Our support team looks after equipment rooms and offices in a second building. Staff travel there only to look at a status lamp, read a label, speak to someone or move a small object. We need a tracked telepresence robot with a scissor lift that one person can drive from a browser. It must show live pictures with its own light, carry speech both ways, show a short text, and handle small items with an arm. The camera must rise to see over desks and come down so that the robot can park under a bench. Between calls it charges itself on our existing dock.

It works indoors on dry, hard floors at 10 to 30 °C. One person must be able to lift it, and our own staff must be able to repair it.

| Item | Target or limit |
|---|---|
| Number built | 1 a year |
| Parts and materials | at most €700, tooling included |
| Height, lift down, head level | at most 750 mm |
| Lens height, lift up | at least 750 mm |
| Range of lens height | at least 200 mm |
| Full rise | within 25 s; height held with power off |
| Width | at most 300 mm |
| Length, arm at rest | at most 450 mm |
| Mass | at most 4.5 kg |
| Speed | at least 0.2 m/s; turns on the spot |
| Floor cables and sills | 10 mm high |
| Slope, lift up | 5° in any direction |
| Arm | 50 g, objects to 40 mm wide, 100 mm ahead of the base |
| View | 40° up and down; 50 mm sideways shift |
| Supply | 11.1 V, 18 W average, 2.5 h per charge |
| Dock | 19 V; two sprung contacts 116 mm apart, pressing down 110 mm above the floor |

The designer's answer:

**1. How many stages give 200 mm after sag**

The lift carries the platform, arm and head, about 0.70 kg by estimate, plus 50 g of payload. I use links 135 mm between end pivots, so that frame and platform stay about 150 mm long and leave the stern free for service. Links twice as long would need half the stages, but their platform would cover the whole 270 mm body.

With the same links and drive travel, four stages rise 204 mm, five 233 mm and six 248 mm. Printed links sag: I estimate 14 mm, and 25 mm after long creep. Four stages then miss the target and five barely meet it. I take six.

**2. A stack that folds and rises plumb**

Each link's middle pivot stands 5.5 mm off the line of its ends. The stages therefore flatten upward, from 98 mm at the bottom to 23 mm at the top. Links in stages 1 to 4 are 17 mm deep at the middle, where they bend most. The top two stages carry less and must nest when folded, so theirs are 12 mm deep.

One foot is fixed and the other slides. On a level slot the platform would drift 18 mm forward over the main 100 mm of rack travel. Sloping the slots by 6° cuts this to about 4 mm.

**3. Pushing at the second level**

A screw pulling the sliding foot is the obvious drive, but the platform moves 5.4 to 6 times as far as that foot, and the force grows in the same ratio. Two racks that push the front rod of the second level see a ratio of only 1.5 to 3.

- Needed at the worst point: 7.4 N × 3 for the load, plus 4.4 N × 2 for the links, is 31 N. With friction I expect about 40 N.
- Given: 0.022 N m × 50 × 0.3 efficiency / 6.8 mm pinion radius = 48 N rated. The current limit sets the peak at 90 N.
- Time: 110 mm of rack at 6.5 mm/s is 17 s.

The 50:1 reduction is a single-start worm. Its lead angle of 4.6° is below the friction angle of steel on acetal, so the lift should hold without a brake. A 684 bearing takes the worm's upward thrust. Limit switches cut the motor at both ends, with hard stops behind them.

**4. Turning on the spot without bending the motor shafts**

The tracks stand 226 mm apart and touch the floor over 254 mm. At 4.5 kg and a friction of 1, turning takes 44 N × 254 / 4 = 2.8 N m. That is 12.4 N a track, or 0.35 N m at the 28.5 mm pitch radius. The gear motors are rated at 0.39 N m and peak at 1.0. At 500°/s they drive at 0.25 m/s.

A sprocket fixed straight to the 4 mm motor shaft would hang the track's pull on the gearbox. Instead, a brass hub runs in a 6800 bearing whose middle lies 2 mm from the track's centre line, and the sprocket is dished over it. Each idler has two 625 bearings. The front axle slides 5 mm to tension the track.

**5. Keeping the weight low**

The hull floor is 14 mm up, enough for 10 mm cables. The brackets beside the front wheels are small discs and those of the sprockets are cut flat below, so that both end level with it. Discs nearly as large as the wheels would stand only 5 and 7 mm up, and a cable met lengthwise or at a slant could catch them. The battery lies directly on that floor, with the main board behind it. The pack holds 11.1 V × 5 Ah = 55.5 Wh. At 18 W, 2.5 h take 45 Wh, or 81% of it.

**6. An arm with its servos at the shoulder**

With a servo at each joint, the shoulder would carry the payload at full reach: 0.49 N × 270 mm = 0.13 N m, plus the elbow servo. I put both 52 g servos at the shoulder and work the forearm by a crank and rod. Two more links keep the hand level, so the payload loads each servo over one 80 mm link only: 0.04 N m. With the hand's own weight I estimate 0.10 N m, against 0.3 rated.

The gripper presses with 0.1 N m / (2 × 59 mm) = 0.85 N a pad. At a friction of 0.5 it holds 0.85 N, against 0.49 N of payload.

**7. A head that looks past things**

The tracks already turn the view. A pan servo would repeat that without moving the lens sideways. The head therefore slides 60 mm on two 3 mm rods, driven by an M3 screw, and a micro servo tilts it 45° each way. The lamp tilts with the camera.

**8. One ribbon up the lift**

The computer sits under the platform, near the camera, servos and microphone, so few wires cross the lift. A 14-core ribbon has six cores for plus, six for minus and two for data. At 4.5 A each supply core carries 0.75 A. The ribbon is clamped to the rear beam and tied to four rear bars; a thin sound lead runs beside it. The speaker and text display stay in the body.

Two stainless plates on the nose meet the dock's contacts, with their faces 109.8 mm up.

**9. What €700 for a single robot allows**

Moulds are out. Milled aluminium would stiffen the 24 scissor links, but setting up five link types for one robot would take much of the budget. I print the structure in PETG. The height range bears 245 − 200 = 45 mm of sag; if tests show more, the links must be thicker. Metal goes where wear or slimness demands it. Motors, servos, computer and sensors are stock items.

**10. Stopping it and lifting it by hand**

The main switch cuts every drive, but it is a small rocker on the stern. A latching stop button on top of the tail lies in line with it and cuts the same supply. Its contact is specified for 10 A, against 8.5 A at most.

The scissors will not bear a hand's full force, so whoever lifts the robot by its mast may drop it. Two flat grips therefore lie under the deck's screws and stand 31 mm out over the tracks, no wider than these. Staff lift the robot by the grips only, with the lift down. At 4.0 kg each grip carries 20 N, about 30 mm outside its screws. Tabs reach 13.5 mm inside the screws and keep their pull to 20 N × 43.5 / 13.5 = 64 N in all. Without the tabs, 4.5 mm would be left and the pull would be 153 N.

**Making**
- PETG prints: hull, body, grips, frame, links, platform, arm, head, wheels. The hull is split in two and the 270 mm side walls lie diagonally, to suit a common printer's bed. Links, levers and grips are printed flat, so that the layers carry the bending.
- Bores that matter are reamed, drilled or bored after printing: link pivots, bearing seats, guide bore.
- Turned brass: hubs, axle spacers, collars, bushes. Turned or sawn steel: pins, rods, worm.
- Hobbed: acetal worm wheel and brass pinions. The racks are toothed steel bar.
- Laser-cut stainless steel: push strips and contact plates.
- Turned acetal: the coupling of the head's screw. Two-layer FR4: main board and platform board.

**Assembly and service**
1. Join the hull halves and fit the motors. Press each hub bearing on the bench, pushing on the ring that is being fitted, then fit hub and cheek to the motor together.
2. Fit wheels, battery, main board, side walls and nose; then tracks, deck, grips and display.
3. Build the lift frame round its gear housing and screw it to the deck.
4. Hang the pushed links on the racks and add the stages. Clips and collars keep the pins and rods; none of them is glued.
5. Build arm and head on the platform, then pin it to the top links.
6. Plug in the leads through the open stern and fit the tail. Its eight screws later give access to fuses and sockets.

**Check against the brief**
- Number built: met for the pieces we make, which need no mould or die. The tracks have no maker's type yet: a stock belt with lugs about 12.9 mm apart must be found, or the sprocket redrawn to suit one.
- Cost: not shown. Printing and stock modules serve it, but over 80 small metal pieces and the gear cutting must be quoted before release. If the total passes €700, bought collars and pins must replace made ones.
- Height down: met, about 681 mm, where the lower switch stops the lift.
- Lens height up: met, about 835 mm after the estimated creep.
- Height range: met, about 245 mm between the switches unloaded and about 220 mm after creep; sag to be tested.
- Rise: met, 17 s at rated speed. Holding with power off: to be tested.
- Width: met, 254 mm. Length: met, 408 mm with the lift down and fingers closed.
- Mass: met by estimate, 4.0 kg; to be weighed.
- Speed: met, 0.25 m/s. Turning: to be tested, as the margin is small.
- Cables and sills: clearance met under hull and brackets, 14 mm; climbing to be tested.
- Slope: to be tested. I estimate tipping at 20° forward and 25° sideways.
- Arm: met for width, 53 mm at the narrowest part of the open pads, and for reach, 114 mm ahead of the base. Grip on 50 g to be tested, above all on 40 mm objects, where each pad stands about 19° open.
- View: met, 45° each way and 54 mm between the slide's limit switches.
- Supply: 11.1 V met; 18 W and 2.5 h to be tested.
- Dock: spacing met, as the plates span 36 to 81 mm from the middle and the contacts stand at 58 mm. The faces lie 0.2 mm below 110 mm, so the contacts' spring travel must be measured on your dock and the plates shimmed if it falls short; charging to be tested.
- 10 to 30 °C: PETG softens only near 80 °C, but creep at 30 °C is to be tested.
- Browser control, pictures and speech: the devices are in the model; the software is still to be written and tried.

One weak spot stays open: the raised mast sways under a side push. How far it sways, and what the links then bear, must be worked out; stiffer links or cross bars are the likely remedy.

One need is missed. It can hurt someone and must be met before release: the scissors' pinch points are unguarded. They need a cover that folds with the stack, which the model doesn't have. Three things have to be worked out:
- how the cover folds into the height that is left with the lift down;
- how it keeps clear of links, push strips and ribbon;
- how hard it pulls on the lift. The racks have 48 − 40 = 8 N to spare, which is only 2.7 N at the platform where the ratio is 3.

design.py (build123d, millimetres) builds the pieces and their assembly, and ends with product, the parts list, where each made piece names the folder of its shop programs. Its other words: bodies: what moves as one, the first standing still; joins: how the copies of a body hold; joints: a tree, each at 0 in the pose drawn; stops: copies that meet at the end of a range; loops: pins that close a linkage; couples: gears, screws, belts and cables; followers: pushed along until they touch; rolls: how it runs on the floor; cables: drawn only; order: each copy with the way it comes from, and how far; show: about six seconds of the product at work; along: threaded on before the wire is fixed; yearly: how many are made in a year; spec: the ratings, loads, sizes and flows of such a product; drives: what moves each axis; tools: tool points with their payload. Part 1 of 5:

FILE: design.py
"""Tracked telepresence robot: base, six-stage scissor lift, parallel-link arm, sliding and tilting camera head."""

import functools
from math import acos, asin, atan, atan2, cos, degrees, hypot, pi, radians, sin, sqrt, tan

from build123d import *


UP, DOWN, RIGHT, LEFT, FRONT, BACK = (0, 0, 1), (0, 0, -1), (1, 0, 0), (-1, 0, 0), (0, -1, 0), (0, 1, 0)
SIDES = {"right": 1, "left": -1}
CUT = Mode.SUBTRACT

# Holes and play in printed pieces
CLEAR, CLEAR_SMALL, CLEAR_M25 = 3.3, 2.4, 2.8  # for M3 and ST2.9, for 2 mm screws, for M2.5
PILOT, PILOT_SMALL = 2.3, 1.65  # for thread-forming screws of 2.9 and 2
PLAY, LEAD_IN, WALL, PLATE = 0.3, 0.4, 3, 4
PIN, PIN_TIGHT, PIN_SLIP, PIN_FREE = 4, 3.97, 4.1, 4.3  # tight and slip holes are reamed or drilled
SEAT_GRIP, INSERT_HOLE, INSERT_HOLE_M25 = 0.06, 4, 3.5  # on bearings, in bored seats; for heat-set inserts
HEADS = {  # diameter and height of the screws' heads
    "ISO7045": {2: (4, 1.6), 2.5: (5, 2.1), 3: (5.6, 2.4)}, "TAPPING": {2: (3.8, 1.66), 2.9: (5.5, 2.4)}, "ISO4762": {3: (5.5, 3), 5: (8.5, 5)},
}

# Hull and body
HULL_HALF, HULL_BOTTOM, HULL_TOP, HULL_ROUND = 80, 14, 70, 22
HULL_FRONT, HULL_SPLIT, HULL_REAR = -52, 80, 246  # two halves, to fit the printer's bed
HULL_FLOOR, HULL_INSIDE = HULL_BOTTOM + WALL, HULL_HALF - WALL
HULL_LAP, HULL_LAP_SCREWS = 9, [(50, 25), (72, 60)]  # tabs of the front half lie on pads of the rear half: x, z of the pads' faces
BODY_HALF, BODY_FRONT, BODY_REAR, DECK_TOP = 96, -40, 230, 159
BODY_INSIDE, DECK_UNDER = BODY_HALF - WALL, DECK_TOP - WALL
DECK_FRONT, DECK_REAR, SEAM = -26, 134, 0.2  # behind the deck the tail covers the main board
WALL_SCREW_X, WALL_SCREW_Y = 73, (-16, 56, 150, 186)
DECK_SCREW_X, DECK_SCREW_Y, TAIL_TOP_SCREWS = 82, (-4, 90, 122), [(63.5, 141), (82, 210)]  # the tail's: into the deck's tabs, into the walls
NOSE_SCREWS, TAIL_SCREWS = [(-23, 138), (-23, 84)], [(223, 136), (223, 80)]  # y, z
RACK_NOTCH = (45, 63.5, 3)  # from x, to x, back to y
RIBBON_SLOT, RIBBON_SLOT_SIZE, MOTOR_LEAD_HOLE = (7, 113), (32, 14), (26, 62)  # the ribbon rises behind the sliding rod's travel
RELIEF_TAB, RELIEF_Y, RELIEF_Z = (22, 4), RIBBON_SLOT[1] + RIBBON_SLOT_SIZE[1] / 2, 148  # the ribbon is tied to this tab under the deck
LIGHT_SENSOR, STATUS_LAMP = (61, 196), (51, 200)
MAIN_SWITCH = (-50, 120)  # x, z in the tail
STOP_BUTTON, STOP_D, STOP_NUT, STOP_PIN = (0, 200), 22, (27, 4), (5.5, 42)  # x, y on the tail; thread; nut's flats and height; terminals' distance from the axis and depth
ORNAMENT = [(131, 123, 31, 16, 6), (196, 129, 26, 14, 5), (176, 99, 23, 12, 5)]  # y, z, radius, teeth, spokes
BATTERY, BATTERY_Y, STRAP_X = (110, 68, 20), 37, 61
BOARD, BOARD_AT, BOARD_HOLES, BOARD_CORNER = (130, 90, 1.6), (0, 148, 24), (120, 80), 3
SOCKETS = {  # on the main board; those of display and mast lie under the tail
    "battery": (-45, -37), "dock": (-8, -39), "left sonar": (8, -39), "right sonar": (24, -39), "speaker": (48, -39), "main switch": (-55, 0), "ribbon": (-41, 33),
    "left motor": (-16, 39), "right motor": (3, 39), "lift motor": (21, 39), "lift switches": (37, 39), "deck": (50.5, 39), "display": (57, 30), "audio": (58, -11),
}

# Nose
SHELF_TOP, SHELF_UNDER, SKIRT_BOTTOM, SKIRT_FLARE, SKIRT_FRONT = 109, 103, 50, 88, -95
SHELF_EDGE = [(96, -40), (95, -54), (90, -69), (78, -86), (56, -98), (28, -103), (0, -104)]
BAY_EDGE = [(85, -69), (83, -54), (74, -39), (56, -31), (40, -30)]
SKIRT_RADIUS = (BODY_HALF**2 + (BODY_FRONT - SKIRT_FRONT) ** 2) / (2 * (BODY_FRONT - SKIRT_FRONT))
SKIRT_SCREW = (68, -47)  # under the contact plates
SONAR_TURN, SONAR_Z, SONAR_PITCH, SONAR_BARREL = 26, 76, 26, 16  # HC-SR04
SKIRT_HOLE = (41, 83)  # turn and z of a small hole beside each sonar
SPEAKER_Y, SPEAKER_HOLES = -63, 42
GRILLE_STEP, GRILLE_RINGS, GRILLE_HOLE, GRILLE_SKIN = (5.4, 4.6), 6, 2.2, 2.25  # oval rings: their step across and along
CONTACT = [(36, -34), (36, -97), (60, -94), (81, -73), (79, -52), (68, -37)]
CONTACT_SCREWS, CONTACT_SHEET, CONTACT_LEAD = [(43, -68), (71, -65)], 0.8, (66, 119)
DISPLAY_AT, DISPLAY_TILT, BEZEL = (0, -52, 160), 20, (90, 44, 9)
DISPLAY_BOARD, DISPLAY_FRAME, DISPLAY_HOLES = (80, 36, 1.6), (71, 24, 7), (75, 31)  # 1602 module
DISPLAY_PINS, DISPLAY_BACKLIGHT = ((-33, 7), (14.5, 16.5), 1.5), (4, 16, 3)  # its soldered pin row: x, y, height; its backlight's tab
BEZEL_SCREW = (10, -14)

# Tracks
TRACK_X, TRACK_WIDTH, TRACK_THICK, TREAD_DEPTH, TRACK_SAG = 113, 28, 5, 2, 750
WHEEL_R, WHEEL_WIDTH, SPROCKET_TEETH, LUG = 27, 24, 14, (12, 4, 5)  # lug: width, height, length
POCKET_FLOOR, TOOTH_FLANK = LUG[2] + 1.2, 30  # the sprocket's pockets flare, so that the lugs roll in and out
AXLE_Z = WHEEL_R + TRACK_THICK
SPROCKET = (226, AXLE_Z)
IDLERS = {"front": (-28, AXLE_Z), "raised": (30, 61), "road": (95, AXLE_Z)}
WHEEL_INNER, CHEEK_R, CHEEK_FACE = TRACK_X - WHEEL_WIDTH / 2, 27, 96
CHEEK_DROP = AXLE_Z - HULL_BOTTOM  # below the axles: no cheek hangs lower than the hull
IDLER_BEARING_X, IDLER_BEARING = 107, (5, 8.5, 16, 5)  # 625: bore, inner ring, outside, width
IDLER_RIB = (IDLER_BEARING_X + IDLER_BEARING[3], IDLER_BEARING_X + IDLER_BEARING[3] + 1)  # between the two bearings, as thick as an M5 washer
HUB_BEARING, SPINDLE_BEARING = (10, 12.9, 19, 5), (4, 5.6, 9, 4)  # 6800 and 684
CHEEK_SCREWS = [(-19, -6), (-6, 19)]  # from the sprocket's axis
IDLER_BORE, REAR_CHEEK_BORE, SPINDLE_BORE = 10.6, 16, 7  # inside the bearings' shoulders; the idler's centres its shim
AXLE_SLOT, AXLE_NUT, NUT_POCKET = 5, (8, 6.2), 10  # the front axle's travel; M5 lock nut: flats, height
CHEEK_START, CHEEK_FLANGE, CHEEK_SPIGOT, CHEEK_FLOOR, CHEEK_NOSE, CHEEK_NOSE_R = HULL_INSIDE + 0.4, HULL_HALF + 5, 9.6, 83.7, 113.5, 12  # the nose brings the bearing under the track
HUB_START, HUB_NECK, HUB_SET_SCREW, HUB_FLANGE, HUB_FACE, HUB_CIRCLE, HUB_PILOT, SPROCKET_WEB = 80.5, 6.4, 86.5, 24, 118, 17, 8, 4
MOTOR_D, MOTOR_HOLES, MOTOR_BOSS, MOTOR_SHAFT, MOTOR_FLAT, MOTOR_CAN = 25, 17, 7, 12, 1.5, 31  # 25GA370
BOSS_FIT = MOTOR_BOSS + 0.1  # the rear cheek is centred on the motor's boss
TRACK_GEARBOX, LIFT_GEARBOX = 23, 19
ENCODER_X = HULL_INSIDE - TRACK_GEARBOX - MOTOR_CAN

# Scissors. Under its load the platform sags about 14, or 25 after long creep; the last 10 of the racks' stroke raise it by 30.
LINK, LINK_MIDDLE, LINK_ARCH, LINK_WIDTH, LINK_EYE, LINK_THICK = 135, 68, 5.5, 12, 11, 6
STAGES, DEEP_STAGES, FOOT, FOOT_SPAN, RAKE = 6, 4, (-12, 225), 86, 6  # the raked slots make the platform rise plumb
INNER_X = 69
OUTER_X = INNER_X + LINK_THICK + 0.5
CAP_X = OUTER_X + LINK_THICK + PLAY
CLIP, CLIP_GROOVE, CLIP_X = (3.2, 7, 0.6), 0.65, CAP_X - 0.1  # DIN 6799: groove, outside, thickness
CAP, CAP_SOCKET, PIN_HEAD, PIN_KNURL = 5.6, 4.2, (7, 0.8), 8
PIN_END, MIDDLE_PIN_END = CAP_X + CAP_SOCKET, CLIP_X + 1.8
BAR_D, BAR_FLARE, BAR_BORE, BAR_SOCKET, FOOT_PIN = 6, 10, 3.95, 9.8, 32
SHORT_ROD, LONG_ROD, COLLAR_D, COLLAR = 166, 178, 10, 6.5
FRONT_BARS, REAR_BARS = (3, 4, 5), (1, 2, 3, 4, 5)  # the levels that have one
FOOT_SLOT, TOP_SLOT = (78, 126), (131, 137)

# Lift frame and drive
FRAME_HALF, FRAME_FRONT, FRAME_REAR, FRAME_TOP = 68, -23, 128, 239
FRAME_INSIDE = FRAME_HALF - PLATE
FRAME_WINDOW, FRAME_FOOT_X, FRAME_FOOT_Y = (20, 108, 172, 202), 72.5, (12, 78, 108)
BEAM_Z, BEAM_BACK, GUIDE_BOTTOM, GUIDE_TOP, GUIDE_WALL = (200, 214), -18, 193, 218, 3
BEAM_SCREWS, REAR_BEAM_SCREWS = [(-18.5, 209.5), (-12.5, 203)], [(122, 234), (122, 220)]
REAR_POST_X, CLAMP_SCREW, CLAMP_WIDTH = 48, (31.5, 222), 8  # the rear beam's legs; x, z of the ribbon clamp's screws
CLAMP_THICK, CLAMP_EAR = 5, 3  # the clamp's ears lie on bosses of the beam
RIBBON_GROOVE, SOUND_LEAD_GROOVE = 1, 1.6  # shallower than the cables, so that the clamp squeezes them
MODULE, PINION_TEETH, WHEEL_TEETH, WORM_PITCH_D, BACKLASH, GEAR_FACE = 0.8, 17, 50, 10, 0.06, 7
PINION_R, WORM_WHEEL_R, TOOTH_PITCH = MODULE * PINION_TEETH / 2, MODULE * WHEEL_TEETH / 2, MODULE * pi
WORM_LEAD_ANGLE = round(degrees(atan(MODULE / WORM_PITCH_D)), 1)
SHAFT_Y, SHAFT_Z = 4, 209
WORM_Y = SHAFT_Y + WORM_WHEEL_R + WORM_PITCH_D / 2
WORM_Z, WORM_THREAD, WORM_RELIEF, WORM_LENGTH, WORM_BORE, WORM_SET_SCREW = 199, 21, 5, 41, 12, 37
SPINDLE, HOUSING_FOOT, SPINDLE_SHOULDER = 50, 166, DECK_TOP + SPINDLE_BEARING[3] + PLAY  # the load pulls the worm up against this shoulder
CROSS_PIN, CROSS_PIN_X = 1.5, 6.6  # through worm wheel and shaft, and through each pinion's hub
RACK_X, RACK_THICK, RACK_WIDTH, RACK_BOTTOM, RACK_LENGTH = 50, 3, 10, 164, 165
RACK_EDGE = SHAFT_Y - PINION_R + MODULE
RACK_GAPS = (-8, 42)  # tooth gaps below and above the pinion
RACK_STRIKER, STRIP_FOOT = (-8, 168), (-5.5, 323)  # y, z; hinged so near the pitch line, the rack lies flat on its plain back
STRIP_THICK, STRIP_WIDTH, STRIKER_D, STRIKER_END = 1.5, 9, 8, 62
STRIP_X = RACK_X - 0.2 - STRIP_THICK
LIFT_RANGE, LOW_STRIKER_Z = (-100, 10), 348
CHEEK_X, HOUSING_BACK, HOUSING_TOP = (10, 16), (42, 53), 241
HOLDER_D, HOLDER_TOP, HOLDER_SCREW = 31, 264, (7, 48.5)
HOUSING_FRONT_SCREWS, HOUSING_SCREW, FLOOR_SCREWS, BRACE_X = (-17, -8, 17), (32, 34), [(40, 14), (-54, 20)], (23, 27)

# Limit switch D2F-L3. Its lever's bump stands 5.6 over the case and trips at 3.5; at a hard stop the cam stands at SWITCH_CAM.
SWITCH, SWITCH_HOLES, SWITCH_CAM = (12.8, 5.8, 6.5), 6.5, 2.8
SWITCH_HINGE, SWITCH_LEVER, SWITCH_BUMP, SWITCH_FREE = (-5.4, 0.9), 10.6, 1.3, 18.5
SWITCH_TIP = SWITCH_HINGE[0] + SWITCH_LEVER

# Platform: sizes from its top face, over the front pivot
PLATFORM_PIVOT, PLATFORM_FRONT, PLATFORM_REAR, PLATFORM_FACE = 15, -7, 146, 24
MICROPHONE_D, MICROPHONE_Z = 22, -20
COMPUTER_AT, COMPUTER_HOLES, CARD_SLOT = (-22, 73, -7), (58, 49), (14, 5)  # Raspberry Pi
USB_AT = (54.5, 19, 13.5)  # the socket that takes the sound stick's lead
PLATFORM_BOARD, STANDOFF, HEADER_AT = (65, 56, 1.6), 11, (0, 24.5)  # a HAT on the computer's 40-pin header
PLATFORM_SOCKETS = {
    "ribbon": (7.5, -21.5), "converter": (26, -12), "slide motor": (26.5, -1.5), "slide count": (26.5, 7), "servo board": (25.5, 15), "slide switches": (7, 16.5),
    "hand sensor": (-9, 17), "lamp": (-26, -15),
}
CONVERTER, CONVERTER_AT, CONVERTER_HOLES = (20.3, 40.6), (38, 120, 3), (15.2, 35.6)  # step-down module for the servos
SERVO_BOARD_AT, SERVO_BOARD_HOLES = (45, 40, 3), (19, 56)  # PCA9685 module
STICK_AT, STICK_TILT = (44, 70, -48), 22
FLAT_CABLE_SLOT, PLATFORM_LEAD_HOLES = (-5, 112), [(44, 86), (-44, 110), (-6, 35), (17, 134)]

# Arm: sizes as for the platform
SHOULDER, ARM_LINK, ARM_CRANK, UPPER_ARM_ANGLE, FOREARM_ANGLE = (50, 43), 80, 36, 94, 210
LEVEL_REAR, LEVEL_FRONT = (26, 10), (-11, 21)  # the bell crank's pins, from the elbow
SERVO_PLATE_X, SERVO_PLATE_Y, ARM_FLOOR, ARM_WALL_TOP, ARM_WALLS = 25, (31, 99), 12, 31, (35, 95)
ARM_BOLT_Z, ARM_NUT_X, PEDESTAL_D, PEDESTAL_Y, PEDESTAL_SCREW = 22, 17, 22, 58, 6
SERVO, SERVO_AXIS, SERVO_HOLES, HORN_FACE, HORN_CIRCLE = (40.5, 20), 10, (48, 10), 15, 14  # standard servo
MICRO, MICRO_AXIS, MICRO_HOLES, MICRO_HORN = (23, 12.2), 6, 28, (9.5, 11.5)  # 9 g servo
HORN_X, HORN_DISC, HORN_SUNK = SERVO_PLATE_X + PLATE - HORN_FACE, 2.5, 0.4
ARM_CORE, HORN_GRIP = HORN_X - PLATE - 0.4, 4.4
BUSH_D, BUSH_LENGTH, FINGER_BUSH_LENGTH, BUSH_FLANGE, ARM_EYE = 5, 4.5, 8.5, (8, 1), 11
ELBOW_RANGE, ARM_STOP, ARM_STOP_D = (-55, 35), 21, 7.1  # a peg under the elbow keeps the forearm 29 to 154 degrees off the upper arm
HAND_TOP, HAND_FRONT, FINGER_Y = 33, -30, -56  # from the wrist pivot
FINGER_MODULE, FINGER_TEETH, FINGER, FINGER_HEIGHT, FINGER_TIP, FINGER_OPEN = 1.25, 16, 66, 12, 4, 29
FINGER_X, FINGER_TOP, FINGER_BORE = FINGER_MODULE * FINGER_TEETH / 2, HAND_TOP - MICRO_HORN[0], BUSH_D + 0.1
PAD, PAD_WALL, HAND_SENSOR_Z, HAND_SENSOR_HOLES = 14, 2, 1, 13

# Portal and head: sizes as for the platform
POST_X, POST_DEPTH, POST_FOOT_Y, POST_HEAD_Y, POST_PAD_X = (60, 67), 10, 87, 53, 55
POST_SCREW_X, POST_FOOT_SCREWS, POST_HEAD_SCREW, POST_BOLT, HAUNCH = 60.5, (80, 94), 71, (50, 46), (40, 6)  # haunch: its inner end, its depth
PORTAL_Z, PORTAL_Y, PORTAL_BAR = (168, 184), (43, 88), 6
GUIDE_D, GUIDE_Y, GUIDE_Z, GUIDE_LENGTH = 3, (55.5, 77), 175, 130
LEAD_SCREW, LEAD_SCREW_X, LEAD, SLIDE_RANGE = (65, 204), (-68, 57), 0.5, 30
CUP_D, CUP_LENGTH, CUP_SCREWS, SLIDE_MOTOR_D, SLIDE_MOTOR_LENGTH = 36, 19, (48.5, 83.5), 32, 19.5  # RF-500TB
COUPLER_X, COUPLER_D, COUPLER, COUPLER_SCREWS = 49, 8, 17, (4, 13.5)
MAGNET, MAGNET_POCKET, HALL, HALL_GAP = (3, 1), 2.9, (3, 4, 1.5), 1.1  # one pulse for each turn of the lead screw
HALL_LEGS, HALL_LEG = {"output": -1.27, "ground": 0, "supply": 1.27}, 4  # TO-92, its marked face up toward the magnet's south pole
UPRIGHT_X, TILT_AXIS = 20, (64, 228)
SLIDE_SWITCH_AT, CAM_RAMP = (60.5, 51, 188.5), (27.5, 31.5)  # the carriage's cams trip the switches 3 before its hard stops
BOX_HALF, BOX_Y, BOX_Z, TRUNNION = 16, (-12, 17), (-9, 22), 8  # from the tilt axis
CAMERA_AT, CAMERA_HOLES, LAMP_Z, LAMP_SCREW = (0, -8, 7.5), (21, 12.5), 50, (5, 28)  # Raspberry Pi camera
LAMP_FRONT, LAMP_D, LAMP_BODY, LAMP_LENGTH = -24, 42, 31, 70
RIBBON_CORES, RIBBON_PITCH, RIBBON_TIES = 14, 1.27, {1: -32, 2: -31, 3: -39, 4: -14}  # level of the rear bar: x
FOREARM_WIDTH, FOREARM_TIES, UPPER_ARM_TIE = 10, (44, 58), 30  # from elbow and shoulder
TIES = [(1, 149), (1, 119), (1, 30), (-1, 149), (-1, 22)]  # side, height on the post


def toward(point, length, angle):
    return point[0] + length * cos(radians(angle)), point[1] + length * sin(radians(angle))


def plus(a, b):
    return tuple(u + v for u, v in zip(a, b))


def heading(a, b):
    return degrees(atan2(b[1] - a[1], b[0] - a[0]))


def scissor_pivots():
    """Front and rear pivots of each level and the middle pivot of each stage, as (y, z)."""
    lower, upper = hypot(LINK_MIDDLE, LINK_ARCH), hypot(LINK - LINK_MIDDLE, LINK_ARCH)
    kink = asin(LINK_ARCH / lower) + asin(LINK_ARCH / upper)
    raked = lambda across, up: toward(toward(FOOT, FOOT_SPAN / 2 + across, -RAKE), up, 90 - RAKE)
    half, height = FOOT_SPAN / 2, 0
    front, rear, middle = [raked(-half, 0)], [raked(half, 0)], [None]
    for _ in range(STAGES):
        slope = acos(half / lower)
        middle.append(raked(0, height + lower * sin(slope)))
        half, height = upper * cos(slope - kink), height + lower * sin(slope) + upper * sin(slope - kink)
        front.append(raked(-half, height))
        rear.append(raked(half, height))
    return front, rear, middle


FRONT_PIVOT, REAR_PIVOT, MIDDLE_PIVOT = scissor_pivots()
STRIP_LENGTH = hypot(FRONT_PIVOT[2][0] - STRIP_FOOT[0], FRONT_PIVOT[2][1] - STRIP_FOOT[1])
STRIP_ANGLE = heading(STRIP_FOOT, FRONT_PIVOT[2])
LOW_STRIKER = toward(STRIP_FOOT, LOW_STRIKER_Z - STRIP_FOOT[1], STRIP_ANGLE)
ELBOW = toward(SHOULDER, ARM_LINK, UPPER_ARM_ANGLE)
WRIST = toward(ELBOW, ARM_LINK, FOREARM_ANGLE)
CRANK_PIN, LEVER_PIN = (toward(p, -ARM_CRANK, FOREARM_ANGLE) for p in (SHOULDER, ELBOW))


def seat(x, y, z, out, along=None):
    """A frame on a face: z points out of it, as a screw's head does."""
    return Location(Plane((x, y, z), x_dir=along or ((0, 1, 0) if out[0] else (1, 0, 0)), z_dir=out))


def pair(x, y, z, out):
    """A seat on the right and its twin on the left."""
    return [seat(x, y, z, out), seat(-x, y, z, (-out[0], out[1], out[2]))]


def on(frame, seats):
    return [frame * s for s in seats]


def sunk(seats, depth, turned=False):
    return [s * Pos(0, 0, -depth) * Rot(180 * turned, 0, 0) for s in seats]


def grid(across, along, z=0):
    return [Pos(i * across / 2, j * along / 2, z) for i in (1, -1) for j in (1, -1)]


def lying(x, point, angle):
    """A flat link's frame: its underside at x, its first hole at point, its length at that angle from +y."""
    return seat(x, *point, RIGHT) * Rot(0, 0, angle)


# Frames of the sub-assemblies and of the bought units
BED_DIAGONAL, BED_LENGTHWISE = Rot(0, 0, -52), Rot(0, 0, -90)  # side walls and deck are drawn as they lie on the printer's bed
DISPLAY = Pos(DISPLAY_AT) * Rot(DISPLAY_TILT, 0, 0)
SONARS = [Pos(0, SKIRT_FRONT + SKIRT_RADIUS, SONAR_Z) * Rot(0, 0, s * SONAR_TURN) * seat(0, -SKIRT_RADIUS, 0, FRONT) for s in (1, -1)]
SPEAKER = seat(0, SPEAKER_Y, SHELF_UNDER, DOWN)
AXLES = pair(0, *SPROCKET, RIGHT)
LIFT_MOTOR = seat(0, WORM_Y, HOUSING_TOP + PLATE, DOWN)
SWITCH_X, SWITCH_REACH = FRAME_INSIDE - SWITCH[1] / 2, STRIKER_D / 2 + SWITCH_CAM
LOW_SWITCH = seat(-SWITCH_X, LOW_STRIKER[0] + SWITCH_TIP, LOW_STRIKER[1] + LIFT_RANGE[0] - SWITCH_REACH, UP, FRONT)
HIGH_SWITCH = seat(SWITCH_X, RACK_STRIKER[0] + SWITCH_TIP, RACK_STRIKER[1] + LIFT_RANGE[1] + SWITCH_REACH, DOWN, FRONT)
PLATFORM = Pos(0, FRONT_PIVOT[STAGES][0], FRONT_PIVOT[STAGES][1] + PLATFORM_PIVOT)
COMPUTER = seat(*COMPUTER_AT, DOWN)
HAT = COMPUTER * Pos(0, 0, 1.6 + STANDOFF)
ARM_SERVOS = [seat(s * (SERVO_PLATE_X + PLATE), *SHOULDER, (-s, 0, 0)) for s in (1, -1)]
HAND = PLATFORM * Pos(0, *WRIST)
GRIP_SERVO = seat(-FINGER_X, FINGER_Y, HAND_TOP, DOWN, BACK)
FINGERS = [Pos(s * FINGER_X, FINGER_Y, FINGER_TOP) * Rot(0, 0, s * FINGER_OPEN) for s in (1, -1)]
SLIDE_MOTOR = seat(POST_X[1] + PLATE, *LEAD_SCREW, LEFT, UP)
SLIDE_SWITCHES = [seat(s * SLIDE_SWITCH_AT[0], *SLIDE_SWITCH_AT[1:], FRONT, (-s, 0, 0)) for s in (1, -1)]
HALL_SEAT = Pos(COUPLER_X + COUPLER_SCREWS[1], LEAD_SCREW[0], LEAD_SCREW[1] - COUPLER_D / 2 - HALL_GAP - HALL[2])
TILT_SERVO = seat(-BOX_HALF - MICRO_HORN[0], *TILT_AXIS, RIGHT)
HEAD = PLATFORM * Pos(0, *TILT_AXIS)
CAMERA = seat(*CAMERA_AT, FRONT)
LAMP = seat(0, LAMP_FRONT, LAMP_Z, FRONT)

# Where the screws' heads bear, each in its sub-assembly's frame
SEATS_HULL = [s for x, z in HULL_LAP_SCREWS for s in pair(x, HULL_SPLIT + HULL_LAP / 2, z + PLATE, UP)]
SEATS_WALL = [s for y in WALL_SCREW_Y for s in pair(WALL_SCREW_X, y, HULL_TOP + PLATE, UP)]
SEATS_DECK = [s for y in DECK_SCREW_Y for s in pair(DECK_SCREW_X, y, DECK_TOP, UP)]
SEATS_TAIL_TOP = [s for at in TAIL_TOP_SCREWS for s in pair(*at, DECK_TOP, UP)]
SEATS_NOSE = [s for y, z in NOSE_SCREWS for s in pair(BODY_HALF, y, z, RIGHT)]
SEATS_TAIL = [s for y, z in TAIL_SCREWS for s in pair(BODY_HALF, y, z, RIGHT)]
SEATS_STRAP = pair(STRAP_X, BATTERY_Y, HULL_FLOOR + BATTERY[2] + PLATE, UP)
SEATS_BOARD = on(Pos(BOARD_AT), grid(*BOARD_HOLES, BOARD[2]))
SEATS_SKIRT = pair(*SKIRT_SCREW, SHELF_TOP - WALL, UP)
SEATS_SPEAKER = on(SPEAKER, grid(SPEAKER_HOLES, SPEAKER_HOLES, 2))
SEATS_CONTACT = [pair(x, y, SHELF_TOP + CONTACT_SHEET, UP) for x, y in CONTACT_SCREWS]
SEATS_DISPLAY = on(DISPLAY, grid(*DISPLAY_HOLES))
SEATS_BEZEL = pair(*BEZEL_SCREW, DECK_TOP + PLATE, UP)
SEATS_MOTOR = [Pos(s * MOTOR_HOLES / 2, 0, 0) for s in (1, -1)]
SEATS_TRACK_MOTOR = [a * Pos(0, 0, HULL_HALF) * s for a in AXLES for s in SEATS_MOTOR]
SEATS_CHEEK = [s for at in CHEEK_SCREWS for s in pair(CHEEK_FLANGE, *plus(SPROCKET, at), RIGHT)]
SEATS_SPROCKET = [Rot(0, 0, 60 + 120 * k) * Pos(HUB_CIRCLE / 2, 0, HUB_FACE + SPROCKET_WEB) for k in range(3)]
IDLER_AXLES = {f"{side} {name} idler": pair(0, *at, RIGHT)[k] for k, side in enumerate(SIDES) for name, at in IDLERS.items()}
SEATS_FRAME = [s for y in FRAME_FOOT_Y for s in pair(FRAME_FOOT_X, y, DECK_TOP + PLATE, UP)]
SEATS_BEAM = [s for at in BEAM_SCREWS for s in pair(FRAME_HALF, *at, RIGHT)]
SEATS_REAR_BEAM = [s for at in REAR_BEAM_SCREWS for s in pair(FRAME_HALF, *at, RIGHT)]
SEATS_CLAMP = pair(CLAMP_SCREW[0], FRAME_REAR - PLATE - CLAMP_THICK, CLAMP_SCREW[1], FRONT)
SEATS_HOUSING_FRONT = [seat(x, FRAME_FRONT, sum(BEAM_Z) / 2, FRONT) for x in HOUSING_FRONT_SCREWS]
SEATS_HOUSING_FOOT = pair(*HOUSING_SCREW, DECK_TOP + PLATE, UP) + [seat(*at, DECK_TOP + PLATE, UP) for at in FLOOR_SCREWS]
SEATS_HOLDER = pair(*HOLDER_SCREW, HOUSING_TOP + PLATE, UP)
SEATS_LIFT_MOTOR = on(LIFT_MOTOR * Pos(0, 0, PLATE), SEATS_MOTOR)
SEATS_SWITCH = {side: [seat(s * SWITCH_HOLES / 2, side * SWITCH[1] / 2, 1.5 - SWITCH[2], (0, side, 0)) for s in (1, -1)] for side in (1, -1)}  # on either flank
SEATS_LIFT_SWITCH = {end: sunk(on(frame, SEATS_SWITCH[-1]), -PLATE) for end, frame in (("low", LOW_SWITCH), ("high", HIGH_SWITCH))}
SEATS_SLIDE_SWITCH = {end: on(frame, SEATS_SWITCH[-s]) for (end, s), frame in zip(SIDES.items(), SLIDE_SWITCHES)}
SEATS_COMPUTER = on(COMPUTER, grid(*COMPUTER_HOLES, 1.6))
SEATS_CONVERTER = on(Pos(CONVERTER_AT), grid(*CONVERTER_HOLES, 1.6))
SEATS_SERVO_BOARD = on(Pos(SERVO_BOARD_AT), grid(*SERVO_BOARD_HOLES, 1.6))
SEATS_PEDESTAL_TOP = pair(PEDESTAL_SCREW, PEDESTAL_Y, ARM_FLOOR + PLATE, UP)
SEATS_PEDESTAL_FOOT = [seat(0, PEDESTAL_Y + s * PEDESTAL_SCREW, -WALL, DOWN) for s in (1, -1)]
SEATS_ARM_BOLT = [s for y in ARM_WALLS for s in pair(SERVO_PLATE_X + PLATE, y, ARM_BOLT_Z, RIGHT)]
SEATS_SERVO = on(Pos(SERVO[0] / 2 - SERVO_AXIS, 0, -2.5) * Rot(180, 0, 0), grid(*SERVO_HOLES))
SEATS_MICRO = [seat(MICRO[0] / 2 - MICRO_AXIS + s * MICRO_HOLES / 2, 0, -2.5, DOWN) for s in (1, -1)]
SEATS_HORN = [Pos(0, s * HORN_CIRCLE / 2, HORN_FACE + PLATE - HORN_SUNK) for s in (1, -1)]
ARM_HORNS = [ARM_SERVOS[0] * Rot(0, 0, 180 - FOREARM_ANGLE), ARM_SERVOS[1] * Rot(0, 0, UPPER_ARM_ANGLE)]
SEATS_HAND_SENSOR = pair(HAND_SENSOR_HOLES / 2, HAND_FRONT - 1.6, HAND_SENSOR_Z, FRONT)
SEATS_POST_FOOT = [s for y in POST_FOOT_SCREWS for s in pair(POST_SCREW_X, y, -WALL, DOWN)]
SEATS_POST_HEAD = pair(POST_SCREW_X, POST_HEAD_SCREW, PORTAL_Z[0] + 6, UP)
SEATS_POST_BOLT = pair(*POST_BOLT, PORTAL_Z[1], UP)
SEATS_CUP = [seat(POST_X[1] + PLATE, y, GUIDE_Z, RIGHT) for y in CUP_SCREWS]
SEATS_SLIDE_MOTOR = on(SLIDE_MOTOR * Pos(0, 0, PLATE), SEATS_MOTOR)
SEATS_CAMERA = on(CAMERA * Pos(0, 3.75, 0), grid(*CAMERA_HOLES, 1))
SEAT_LAMP = seat(BOX_HALF - 2, *LAMP_SCREW, RIGHT)
SEAT_TILT_HORN = seat(HORN_GRIP - BOX_HALF, 0, 0, RIGHT)


def block(x, y, z, mode=Mode.ADD):
    """A box between three pairs of limits."""
    with Locations(tuple(sum(span) / 2 for span in (x, y, z))):
        Box(*(abs(b - a) for a, b in (x, y, z)), mode=mode)


def blocks(x, y, z, mode=Mode.ADD):
    """The same on the right and on the left."""
    for s in (1, -1):
        block((s * x[0], s * x[1]), y, z, mode)


def boss(seats, d, depth, start=0, mode=Mode.ADD):
    """A cylinder under each seat, from start to depth."""
    with Locations(*sunk(seats, (start + depth) / 2)):
        Cylinder(d / 2, depth - start, mode=mode)


def bore(seats, d, depth, start=0):
    boss(seats, d, depth, start, CUT)


def countersink(seats, d, wide):
    """A 90 degree cone from the diameter wide at each seat down to d."""
    with Locations(*sunk(seats, (wide - d) / 4)):
        Cone(d / 2, wide / 2, (wide - d) / 2, mode=CUT)


def socket_hole(seats, d, depth):
    """A hole with a lead-in."""
    bore(seats, d, depth)
    countersink(seats, d, d + 2 * LEAD_IN)


def through_hole(seats, d, depth):
    """A hole with a lead-in at both ends."""
    socket_hole(seats, d, depth)
    countersink(sunk(seats, depth, True), d, d + 2 * LEAD_IN)


def outline(plane, points, radius=0):
    with BuildSketch(plane) as sketch:
        area = sum(a[0] * b[1] - a[1] * b[0] for a, b in zip(points, [*points[1:], points[0]]))
        Polygon(*(points if area > 0 else points[::-1]), align=None)
        if radius:
            fillet(sketch.vertices(), radius)
    return sketch.sketch


def turned(profile):
    """A solid of revolution about z, from (radius, z) points."""
    with BuildPart() as part:
        revolve(outline(Plane.XZ, profile), Axis.Z)
    return part.part


def involute_teeth(module, teeth, backlash, which=None):
    """A 20 degree involute gear's section with a tooth on +x; which: only those teeth."""
    pitch = module * teeth / 2
    base, root, tip = pitch * cos(radians(20)), pitch - 1.25 * module, pitch + module
    involute = lambda r: tan(acos(base / r)) - acos(base / r)
    half = lambda r: degrees((pi * module - 2 * backlash) / (4 * pitch) + involute(pitch) - involute(max(r, base)))
    radii = [max(base, root) + (tip - max(base, root)) * k / 4 for k in range(5)]
    with BuildSketch() as tooth:
        with BuildLine():
            flanks = [[toward((0, 0), r, s * half(r)) for r in radii] for s in (-1, 1)]
            feet = [toward((0, 0), root - 0.5, s * half(root)) for s in (-1, 1)]
            for flank in flanks:
                Spline(*flank)
            ThreePointArc(flanks[0][-1], (tip, 0), flanks[1][-1])
            Polyline(flanks[1][0], feet[1], feet[0], flanks[0][0])
        make_face()
    with BuildSketch() as gear:
        Circle(root)
        with Locations(*[Rot(0, 0, 360 * k / teeth) for k in which or range(teeth)]):
            add(tooth.sketch)
    return gear.sketch


# ---------------------------------------------------------------- hull and body


@functools.cache
def hull():
    """The whole tub, before it is split."""
    with BuildPart() as part:
        for inset, mode in ((0, Mode.ADD), (WALL, CUT)):
            with BuildSketch(Plane.YZ) as side:
                bottom, slope = HULL_BOTTOM + inset, 0.5 * inset
                Polygon((HULL_FRONT + inset, bottom), (HULL_REAR - inset, bottom), (HULL_REAR - inset, HULL_TOP - 23 - inset / 3),
                        (BODY_REAR - inset, HULL_TOP - 2 - slope), (BODY_REAR - inset, HULL_TOP), (HULL_FRONT + inset, HULL_TOP), align=None)
                fillet(side.vertices().group_by(Axis.Y)[0], HULL_ROUND - inset)
            extrude(amount=HULL_HALF - inset, both=True, mode=mode)
        for y in WALL_SCREW_Y:
            for s in (1, -1):
                lug = [(s * HULL_INSIDE, HULL_TOP), (s * (WALL_SCREW_X - 4), HULL_TOP), (s * (WALL_SCREW_X - 4), HULL_TOP - 12), (s * HULL_INSIDE, HULL_TOP - 22)]
                extrude(outline(Plane.XZ.offset(-y), lug), 4, both=True)
        bore(SEATS_WALL, PILOT, 15)
        for name, (y, z) in IDLERS.items():  # nut and washer drop into a pocket that holds them on the axle's line
            travel, flats = AXLE_SLOT * (name == "front"), AXLE_NUT[0] + PLAY  # the front axle slides to tension the track
            half, corner = travel / 2, flats / sqrt(3)
            blocks((HULL_INSIDE - NUT_POCKET + 0.4, HULL_INSIDE), (y - half - 8, y + half + 8), (z - 8, z + 9))
            nut = [(y + s * (half + dy), z + dz) for s in (1, -1) for dy, dz in [(corner / 2, -flats / 2), (corner, 0), (corner, 8), (corner + 0.5, 9)][::s]]
            washer = [(y + s * (half + 5.2), z + dz) for s, dz in ((-1, -5.2), (1, -5.2), (1, 15), (-1, 15))]
            for s in (1, -1):
                extrude(outline(Plane.YZ.offset(s * HULL_INSIDE), nut), AXLE_NUT[1] + 1.4, dir=(-s, 0, 0), mode=CUT)
                extrude(outline(Plane.YZ.offset(s * HULL_INSIDE), washer, 5.1), 1.3, dir=(-s, 0, 0), mode=CUT)
            with BuildSketch(Plane.YZ):
                with Locations((y, z)):
                    SlotCenterToCenter(travel, 5.3) if travel else Circle(5.2 / 2)
            extrude(amount=HULL_HALF, both=True, mode=CUT)
            countersink(pair(HULL_HALF, y, z, RIGHT), 5.2, 5.2 + 2 * LEAD_IN)
    return part.part


def lap_bracket(y, top):
    """Under a hull screw on each side wall."""
    inner = HULL_LAP_SCREWS[1][0] - 5
    for s in (1, -1):
        section = [(s * HULL_INSIDE, top), (s * inner, top), (s * inner, top - 10), (s * HULL_INSIDE, top - 10 - HULL_INSIDE + inner)]
        extrude(outline(Plane.XZ.offset(-y[0]), section), y[1] - y[0], dir=BACK)


def make_front_hull():
    length, width, height = BATTERY
    with BuildPart() as part:
        add(hull())
        split(bisect_by=Plane.XZ.offset(-HULL_SPLIT), keep=Keep.TOP)
        (floor_x, floor_z), (side_x, side_z) = HULL_LAP_SCREWS
        root, end, fit = HULL_SPLIT - PLATE, HULL_SPLIT + HULL_LAP, HULL_INSIDE - 0.1
        block((-floor_x - 8, floor_x + 8), (root, HULL_SPLIT), (HULL_FLOOR, floor_z + PLATE))
        lap_bracket((root - PLATE, HULL_SPLIT), side_z + PLATE)
        for s in (1, -1):  # the side tabs centre the halves on each other
            for x0, x1, z in ((floor_x - 8, floor_x + 8, floor_z), (side_x - 5, fit, side_z)):
                tab = [(x0, root), (x1, root), (x1, end - 1), (x1 - 1, end), (x0, end)]
                extrude(outline(Plane.XY.offset(z), [(s * x, y) for x, y in tab]), PLATE, dir=UP)
        bore(SEATS_HULL, CLEAR, PLATE)
        with BuildSketch(Plane.XY.offset(HULL_FLOOR)):  # the battery's kerb
            with Locations((0, BATTERY_Y)):
                Rectangle(length + 5, width + 5)
                Rectangle(length + 2 * PLAY, width + 2 * PLAY, mode=CUT)
        extrude(amount=4)
        boss(SEATS_STRAP, 9, PLATE + height, PLATE)
        bore(SEATS_STRAP, PILOT, 15)
    return part.part


def make_rear_hull():
    with BuildPart() as part:
        add(hull())
        split(bisect_by=Plane.XZ.offset(-HULL_SPLIT), keep=Keep.BOTTOM)
        (floor_x, floor_z), (_, side_z) = HULL_LAP_SCREWS
        lap = (HULL_SPLIT, HULL_SPLIT + HULL_LAP)
        block((-floor_x - 8, floor_x + 8), lap, (HULL_FLOOR, floor_z))
        lap_bracket(lap, side_z)
        bore(SEATS_HULL, PILOT, 13.6)
        boss(SEATS_BOARD, 7, BOARD_AT[2] + BOARD[2] - HULL_FLOOR, BOARD[2])
        bore(SEATS_BOARD, PILOT, 10.2)
        with Locations(*sunk(SEATS_CHEEK, 5 + WALL + 3)):
            Cone(3, 7, 6)
        bore(SEATS_CHEEK, PILOT, 14)
        bore(pair(HULL_HALF, *SPROCKET, RIGHT), CHEEK_SPIGOT + 0.8, WALL)
        bore(SEATS_TRACK_MOTOR, CLEAR, WALL)
    return part.part


def make_battery_strap():
    with BuildPart() as part:
        with BuildSketch():
            SlotCenterToCenter(2 * STRAP_X, 12)
            with GridLocations(2 * STRAP_X, 0, 2, 1):
                Circle(CLEAR / 2, mode=CUT)
        extrude(amount=PLATE)
    return part.part


@functools.cache
def side_wall():
    with BuildPart() as part:
        block((BODY_INSIDE, BODY_HALF), (BODY_FRONT, BODY_REAR), (HULL_TOP, DECK_TOP))
        chamfer(part.edges().filter_by(Axis.Y).group_by(Axis.Z)[-1].sort_by(Axis.X)[-1], 1)
        block((WALL_SCREW_X - 4, BODY_INSIDE), (BODY_FRONT, BODY_REAR), (HULL_TOP, HULL_TOP + PLATE))
        lug = [(BODY_INSIDE, DECK_UNDER), (DECK_SCREW_X - 4.5, DECK_UNDER), (DECK_SCREW_X - 4.5, DECK_UNDER - 8), (BODY_INSIDE, DECK_UNDER - 25)]
        for y in (*DECK_SCREW_Y, TAIL_TOP_SCREWS[1][1]):
            extrude(outline(Plane.XZ.offset(-y), lug), 5, both=True)
        bore(SEATS_DECK + SEATS_TAIL_TOP[2:], INSERT_HOLE, WALL + 7)
        bore(SEATS_WALL, CLEAR, PLATE)
        bore(SEATS_NOSE + SEATS_TAIL, CLEAR, WALL)
    return part.part


def make_right_wall():
    with BuildPart() as part:
        add(BED_DIAGONAL * side_wall())
    return part.part


def make_left_wall():
    with BuildPart() as part:
        add(BED_DIAGONAL * mirror(side_wall(), Plane.YZ, mode=Mode.PRIVATE))
    return part.part


def make_tail():
    """Rear wall and rear deck in one: with it off, the main board's sockets and fuses lie open."""
    half = BODY_INSIDE - SEAM
    with BuildPart() as part:
        block((-half, half), (BODY_REAR - WALL, BODY_REAR), (HULL_TOP, DECK_TOP))
        block((-half, half), (DECK_REAR + SEAM, BODY_REAR), (DECK_UNDER, DECK_TOP))
        blocks((28.5, 31.5), (DECK_REAR + 2, BODY_REAR), (DECK_UNDER - 6, DECK_UNDER))  # ribs
        blocks((WALL_SCREW_X - 4 - PLAY, half), (DECK_REAR, BODY_REAR), (HULL_TOP, HULL_TOP + PLATE + SEAM), CUT)
        for y, z in TAIL_SCREWS:
            blocks((half - 10, half), (y - 4.5, BODY_REAR), (z - 5, z + 5))
        bore(SEATS_TAIL, PILOT, 12)
        bore(SEATS_TAIL_TOP, CLEAR, WALL)
        bore([seat(*at, DECK_TOP, UP) for at in (LIGHT_SENSOR, STATUS_LAMP)], 5.2, WALL)
        bore([seat(*STOP_BUTTON, DECK_TOP, UP)], STOP_D + PLAY, WALL)
        with BuildSketch(Plane.XZ.offset(-BODY_REAR)):
            with Locations(MAIN_SWITCH):
                Rectangle(19.2, 12.9)  # KCD1 rocker switch
            with Locations((20, MAIN_SWITCH[1])):
                with GridLocations(8, 0, 9, 1):
                    SlotOverall(36, 3, rotation=90)
        extrude(amount=WALL, mode=CUT)
    return part.part


def deck():
    half = BODY_INSIDE - SEAM
    with BuildPart() as part:
        block((-half, half), (DECK_FRONT, DECK_REAR), (DECK_UNDER, DECK_TOP))
        for y in (24, DECK_REAR - 1.5):  # ribs
            block((-75, 75), (y - 1.5, y + 1.5), (DECK_UNDER - 8, DECK_UNDER))
        blocks((BEZEL_SCREW[0] - 1.5, BEZEL_SCREW[0] + 1.5), (DECK_FRONT + 2, 24), (DECK_UNDER - 8, DECK_UNDER))
        x, y = TAIL_TOP_SCREWS[0]
        blocks((x - 5, x + 5), (DECK_REAR, y + 5), (DECK_UNDER - 8, DECK_UNDER))
        bore(SEATS_TAIL_TOP[:2], INSERT_HOLE, WALL + 7)
        half_tab, thick = RELIEF_TAB[0] / 2, RELIEF_TAB[1]
        block((RIBBON_SLOT[0] - half_tab, RIBBON_SLOT[0] + half_tab), (RELIEF_Y, RELIEF_Y + thick), (RELIEF_Z - 6, DECK_UNDER))
        hook = [(RELIEF_Y + thick, RELIEF_Z - 6), (RELIEF_Y + thick + 1.5, RELIEF_Z - 6), (RELIEF_Y + thick + 1.5, RELIEF_Z - 4), (RELIEF_Y + thick, RELIEF_Z - 2.5)]
        extrude(outline(Plane.YZ.offset(RIBBON_SLOT[0]), hook), half_tab, both=True)
        fixings = [seat(s.position.X, s.position.Y, DECK_TOP, UP) for s in SEATS_FRAME + SEATS_HOUSING_FOOT + SEATS_BEZEL]
        boss(fixings, 8, 10)
        bore(fixings, PILOT, 10)
        bore(SEATS_DECK, CLEAR, WALL)
        blocks(RACK_NOTCH[:2], (DECK_FRONT, RACK_NOTCH[2]), (DECK_UNDER, DECK_TOP), CUT)
        with BuildSketch(Plane.XY.offset(DECK_TOP)):
            with Locations(RIBBON_SLOT):
                RectangleRounded(*RIBBON_SLOT_SIZE, 3)
            with Locations(MOTOR_LEAD_HOLE):
                SlotOverall(18, 8)
        extrude(amount=-WALL, mode=CUT)
    return part.part


def make_deck():
    with BuildPart() as part:
        add(BED_LENGTHWISE * deck())
    return part.part


def make_lifting_grip():
    """A ledge for the fingers, under the deck's screws; its tabs, before and behind the lift frame's foot, spare the screws."""
    inner, foot, outer = FRAME_HALF + 0.5, FRAME_FOOT_X + 5, TRACK_X + TRACK_WIDTH / 2
    y0, y1 = DECK_SCREW_Y[0] - 6, DECK_SCREW_Y[-1] + 6
    front, rear = FRAME_FOOT_Y[0] - 7.5, FRAME_FOOT_Y[-1] + 7.5
    with BuildPart() as part:
        extrude(outline(Plane.XY, [(inner, y0), (outer - 8, y0), (outer, y0 + 8), (outer, y1 - 8), (outer - 8, y1), (inner, y1),
                                   (inner, rear), (foot, rear), (foot, front), (inner, front)]), PLATE)
        chamfer(part.edges().filter_by(Axis.Y).group_by(Axis.X)[-1], 1)
        bore([seat(DECK_SCREW_X, y, PLATE, UP) for y in DECK_SCREW_Y], CLEAR, PLATE)
    return part.part


def make_gear_ornament():
    with BuildPart() as part:
        for y, z, radius, teeth, spokes in ORNAMENT:
            with BuildSketch():
                with Locations((y, z)):
                    Circle(radius - 3)
                    Circle(radius - 8, mode=CUT)
                    with PolarLocations(radius - 2, teeth):
                        Trapezoid(6, 4, 70, rotation=-90)
                    with PolarLocations(radius / 2 - 2, spokes):
                        Rectangle(radius - 8, 4)
                    Circle(6.5)
                    Circle(2, mode=CUT)
            extrude(amount=1.2)
        bore([seat(*TAIL_SCREWS[0], 1.2, UP)], 8, 1.2)
    return part.part


# ---------------------------------------------------------------- nose


def shelf_plan(z, inset=0):
    edge = [(x * (1 - inset / BODY_HALF) if y < BODY_FRONT else x, y + inset * (y - BODY_FRONT) / (SHELF_EDGE[-1][1] - BODY_FRONT)) for x, y in SHELF_EDGE]
    with BuildSketch(Plane.XY.offset(z)) as plan:
        with BuildLine():
            Spline(*[(-x, y) for x, y in edge[:-1]], *edge[::-1])
            Line((BODY_HALF, BODY_FRONT), (-BODY_HALF, BODY_FRONT))
        make_face()
    return plan.sketch


def skirt_plan(z):
    with BuildSketch(Plane.XY.offset(z)) as plan:
        with BuildLine():
            ThreePointArc((-BODY_HALF, BODY_FRONT), (0, SKIRT_FRONT), (BODY_HALF, BODY_FRONT))
            Line((BODY_HALF, BODY_FRONT), (-BODY_HALF, BODY_FRONT))
        make_face()
    return plan.sketch

def nose_ears(screw, root):
    """They reach back between the side walls"""
    y, z = screw
    blocks((BODY_INSIDE - 10, BODY_INSIDE - SEAM), (root, y + 4.5), (z - 5, z + 5))


def make_nose_shelf():
    half, tip = BODY_INSIDE - SEAM, BAY_EDGE[0]
    with BuildPart() as part:
        extrude(shelf_plan(SHELF_UNDER), DECK_TOP - SHELF_UNDER, dir=UP)
        block((-half, half), (BODY_FRONT, DECK_FRONT - SEAM), (SHELF_UNDER, DECK_TOP))
        with BuildSketch(Plane.XY.offset(SHELF_TOP)):  # the docking bay between the two horns
            with BuildLine():
                for s in (1, -1):
                    Spline(*[(s * x, y) for x, y in BAY_EDGE], tangents=[(0, 1), (-s, 0)])
                Line(BAY_EDGE[-1], (-BAY_EDGE[-1][0], BAY_EDGE[-1][1]))
                Polyline(tip, (100, tip[1]), (100, -120), (-100, -120), (-100, tip[1]), (-tip[0], tip[1]))
            make_face()
        extrude(amount=DECK_TOP - SHELF_TOP, dir=UP, mode=CUT)
        block((-RACK_NOTCH[1], RACK_NOTCH[1]), (BODY_FRONT, DECK_FRONT), (DECK_TOP - 8, DECK_TOP), CUT)
        grille = [(0, 0)] + [tuple(ring * step * v for step, v in zip(GRILLE_STEP, toward((0, 0), 1, 360 * k / (4 * ring + 2))))
                             for ring in range(1, GRILLE_RINGS + 1) for k in range(4 * ring + 2)]
        with BuildSketch(Plane.XY.offset(SHELF_TOP)):
            with Locations(*[(x, SPEAKER_Y + y) for x, y in grille if hypot(abs(x) - SPEAKER_HOLES / 2, abs(y) - SPEAKER_HOLES / 2) > 3.5]):
                Circle(GRILLE_HOLE / 2)
        extrude(amount=SHELF_UNDER - SHELF_TOP, mode=CUT)
        with BuildSketch(Plane.XY.offset(SHELF_UNDER)):  # the speaker's sound room
            with Locations((0, SPEAKER_Y)):
                Ellipse(*[(GRILLE_RINGS + 0.5) * step for step in GRILLE_STEP])
        extrude(amount=SHELF_TOP - SHELF_UNDER - GRILLE_SKIN, mode=CUT)
        boss(SEATS_SPEAKER, 5, 2 + SHELF_TOP - SHELF_UNDER, 2)
        nose_ears(NOSE_SCREWS[0], DECK_FRONT - SEAM)
        bore(SEATS_SPEAKER, PILOT_SMALL, 7)
        bore(SEATS_CONTACT[0] + SEATS_CONTACT[1], INSERT_HOLE, 7)
        bore(SEATS_SKIRT, CLEAR, WALL)
        bore(SEATS_SKIRT, 6.2, 0, -WALL)
        bore(SEATS_NOSE[:2], PILOT, 12)
        bore(pair(CONTACT_LEAD[0], DECK_FRONT, CONTACT_LEAD[1], BACK), 4, 16)
        block((-24, -10), (BODY_FRONT, DECK_FRONT), (SHELF_TOP + 8, SHELF_TOP + 14), CUT)  # for the display's plug
        block((-36, 10), (BODY_FRONT, DECK_FRONT), (DECK_TOP - 13, DECK_TOP), CUT)  # under the display's adapter
    return part.part


def make_nose_skirt():
    centre = SKIRT_FRONT + SKIRT_RADIUS
    with BuildPart() as part:
        extrude(skirt_plan(SKIRT_BOTTOM), SKIRT_FLARE - SKIRT_BOTTOM, dir=UP)
        loft([skirt_plan(SKIRT_FLARE), shelf_plan(SHELF_UNDER - 2, 2)])
        extrude(shelf_plan(SHELF_UNDER - 2, 2), 2, dir=UP)
        bore([seat(0, centre, SHELF_UNDER, UP)], 2 * (SKIRT_RADIUS - PLATE), SHELF_UNDER - SKIRT_BOTTOM - WALL)
        x, y = SKIRT_SCREW
        for s in (1, -1):
            lug = [(s * (x - 4), SHELF_UNDER), (s * (x + 22), SHELF_UNDER), (s * (x + 22), HULL_TOP + 1), (s * (x + 16), HULL_TOP + 1), (s * (x - 4), SHELF_UNDER - 11)]
            extrude(outline(Plane.XZ.offset(-y), lug), 3.5, both=True)
        nose_ears(NOSE_SCREWS[1], y)
        bore(SEATS_SKIRT + SEATS_NOSE[2:], PILOT, 12)
        bore([Pos(0, centre, SKIRT_HOLE[1]) * Rot(0, 0, s * SKIRT_HOLE[0]) * seat(0, -SKIRT_RADIUS, 0, FRONT) for s in (1, -1)], 3, PLATE + 1)
        block((-HULL_HALF - PLAY, HULL_HALF + PLAY), (HULL_FRONT - PLAY, BODY_FRONT), (SKIRT_BOTTOM, HULL_TOP + PLAY), CUT)
        bore(pair(100, *IDLERS["front"], RIGHT), 2 * (CHEEK_R + 3), 100 - HULL_HALF)
        for sonar in SONARS:
            with Locations(sonar * Pos(0, 0, -4.5)):
                Box(47, 22, 5)
            with Locations(sonar):
                Box(45, 20, 5.6, mode=CUT)
            bore(on(sonar, [Pos(s * SONAR_PITCH / 2, 0) for s in (1, -1)]), SONAR_BARREL + 0.2, 8)
            with BuildSketch(Plane(sonar)):
                with Locations((0, -7)):
                    SlotOverall(10.6, 4.2)  # the module's crystal
            extrude(amount=-8, mode=CUT)
    return part.part


def make_contact_plate():
    with BuildPart() as part:
        extrude(outline(Plane.XY, CONTACT, 7), CONTACT_SHEET)
        bore([seat(x, y, CONTACT_SHEET, UP) for x, y in CONTACT_SCREWS], CLEAR, CONTACT_SHEET)
    return part.part


def backlight_plan(z, room=0):
    x, half = DISPLAY_FRAME[0] / 2, DISPLAY_BACKLIGHT[1] / 2 + room
    end = x + DISPLAY_BACKLIGHT[0] + room
    return outline(Plane.XY.offset(z), [(x, -half - 1), (end, 1 - half), (end, half - 1), (x, half + 1)])


def make_display_bezel():
    length, width, height = BEZEL
    with BuildPart() as part:
        with BuildSketch():
            RectangleRounded(length, width, 2)
        extrude(amount=-height)
        with Locations(DISPLAY.inverse()):  # the tab lies on the deck
            block((-28, 28), (DECK_FRONT - 5, BEZEL_SCREW[1] + 6), (DECK_TOP, DECK_TOP + PLATE))
            block((-length, length), (DECK_FRONT - PLAY, 0), (DECK_TOP - 10, DECK_TOP), CUT)
            bore(SEATS_BEZEL, CLEAR, PLATE)
        with BuildSketch(Plane.XY.offset(-DISPLAY_FRAME[2])):
            Rectangle(DISPLAY_BOARD[0] + 1, DISPLAY_BOARD[1] + 1)
        extrude(amount=-5, mode=CUT)
        with BuildSketch():
            Rectangle(DISPLAY_FRAME[0] + 2 * PLAY, DISPLAY_FRAME[1] + 2 * PLAY)
        extrude(amount=-height, mode=CUT)
        (x0, x1), (y0, y1), proud = DISPLAY_PINS
        block((x0 - 1, x1 + 1), (y0 - 1, y1 + 1), (-height, proud + 1 - DISPLAY_FRAME[2]), CUT)
        extrude(backlight_plan(0, PLAY), -height, dir=UP, mode=CUT)
        bore(grid(*DISPLAY_HOLES), CLEAR_M25, height)
    return part.part


# ---------------------------------------------------------------- running gear: z along the axle, from the centre line


def wheel_windows():
    with BuildSketch(Plane.XY.offset(WHEEL_INNER)) as windows:
        with PolarLocations(17, 7):
            Circle(3)
    return windows.sketch


def make_idler():
    outer, groove, depth = WHEEL_INNER + WHEEL_WIDTH, LUG[0] / 2 + 0.8, LUG[1] + 0.5
    with BuildPart() as part:
        revolve(outline(Plane.XZ, [
            (IDLER_BORE / 2, WHEEL_INNER), (WHEEL_R - 0.5, WHEEL_INNER), (WHEEL_R, WHEEL_INNER + 0.5), (WHEEL_R, TRACK_X - groove), (WHEEL_R - depth, TRACK_X - groove + depth),
            (WHEEL_R - depth, TRACK_X + groove - depth), (WHEEL_R, TRACK_X + groove), (WHEEL_R, outer - 0.5), (WHEEL_R - 0.5, outer), (WHEEL_R - 3, outer),
            (WHEEL_R - 6, outer - 4), (12, outer - 4), (11, outer - 2), (IDLER_BORE / 2, outer - 2)]), Axis.Z)
        socket_hole([seat(0, 0, outer - 2, UP)], IDLER_BEARING[2] - SEAT_GRIP, outer - 2 - IDLER_RIB[1])
        socket_hole([seat(0, 0, WHEEL_INNER, DOWN)], IDLER_BEARING[2] - SEAT_GRIP, IDLER_RIB[0] - WHEEL_INNER)
        extrude(wheel_windows(), WHEEL_WIDTH, mode=CUT)
    return part.part


def make_sprocket():
    """Dished over the cheek's nose."""
    outer, pocket, depth = WHEEL_INNER + WHEEL_WIDTH, LUG[0] / 2 + 0.8, LUG[1] + 0.5
    dish, web, pilot = CHEEK_NOSE_R + 0.8, HUB_FACE + SPROCKET_WEB, HUB_PILOT / 2 + 0.1
    root, mouth = WHEEL_R - depth, POCKET_FLOOR / 2 + (depth + 1) * tan(radians(TOOTH_FLANK))
    with BuildPart() as gap:
        section = [(WHEEL_R + 1, TRACK_X - pocket - 1), (root, TRACK_X - pocket + depth), (root, TRACK_X + pocket - depth), (WHEEL_R + 1, TRACK_X + pocket + 1)]
        extrude(outline(Plane.YZ, section), mouth, both=True)
        flanks = [(-mouth, WHEEL_R + 1), (-POCKET_FLOOR / 2, root), (POCKET_FLOOR / 2, root), (mouth, WHEEL_R + 1)]
        extrude(outline(Plane.XY.offset(WHEEL_INNER), flanks), WHEEL_WIDTH, mode=Mode.INTERSECT)
    with BuildPart() as part:
        revolve(outline(Plane.XZ, [
            (dish + LEAD_IN, WHEEL_INNER), (WHEEL_R - 0.5, WHEEL_INNER), (WHEEL_R, WHEEL_INNER + 0.5), (WHEEL_R, outer - 0.5), (WHEEL_R - 0.5, outer),
            (WHEEL_R - 3, outer), (WHEEL_R - 6, outer - 4), (dish + 0.5, outer - 4), (dish - 0.5, web), (pilot, web), (pilot, HUB_FACE + LEAD_IN),
            (pilot + LEAD_IN, HUB_FACE), (dish, HUB_FACE), (dish, WHEEL_INNER + LEAD_IN)]), Axis.Z)
        with PolarLocations(0, SPROCKET_TEETH):
            add(gap.part, mode=CUT)
        extrude(wheel_windows(), WHEEL_WIDTH, mode=CUT)
        bore(SEATS_SPROCKET, CLEAR, SPROCKET_WEB)
    return part.part
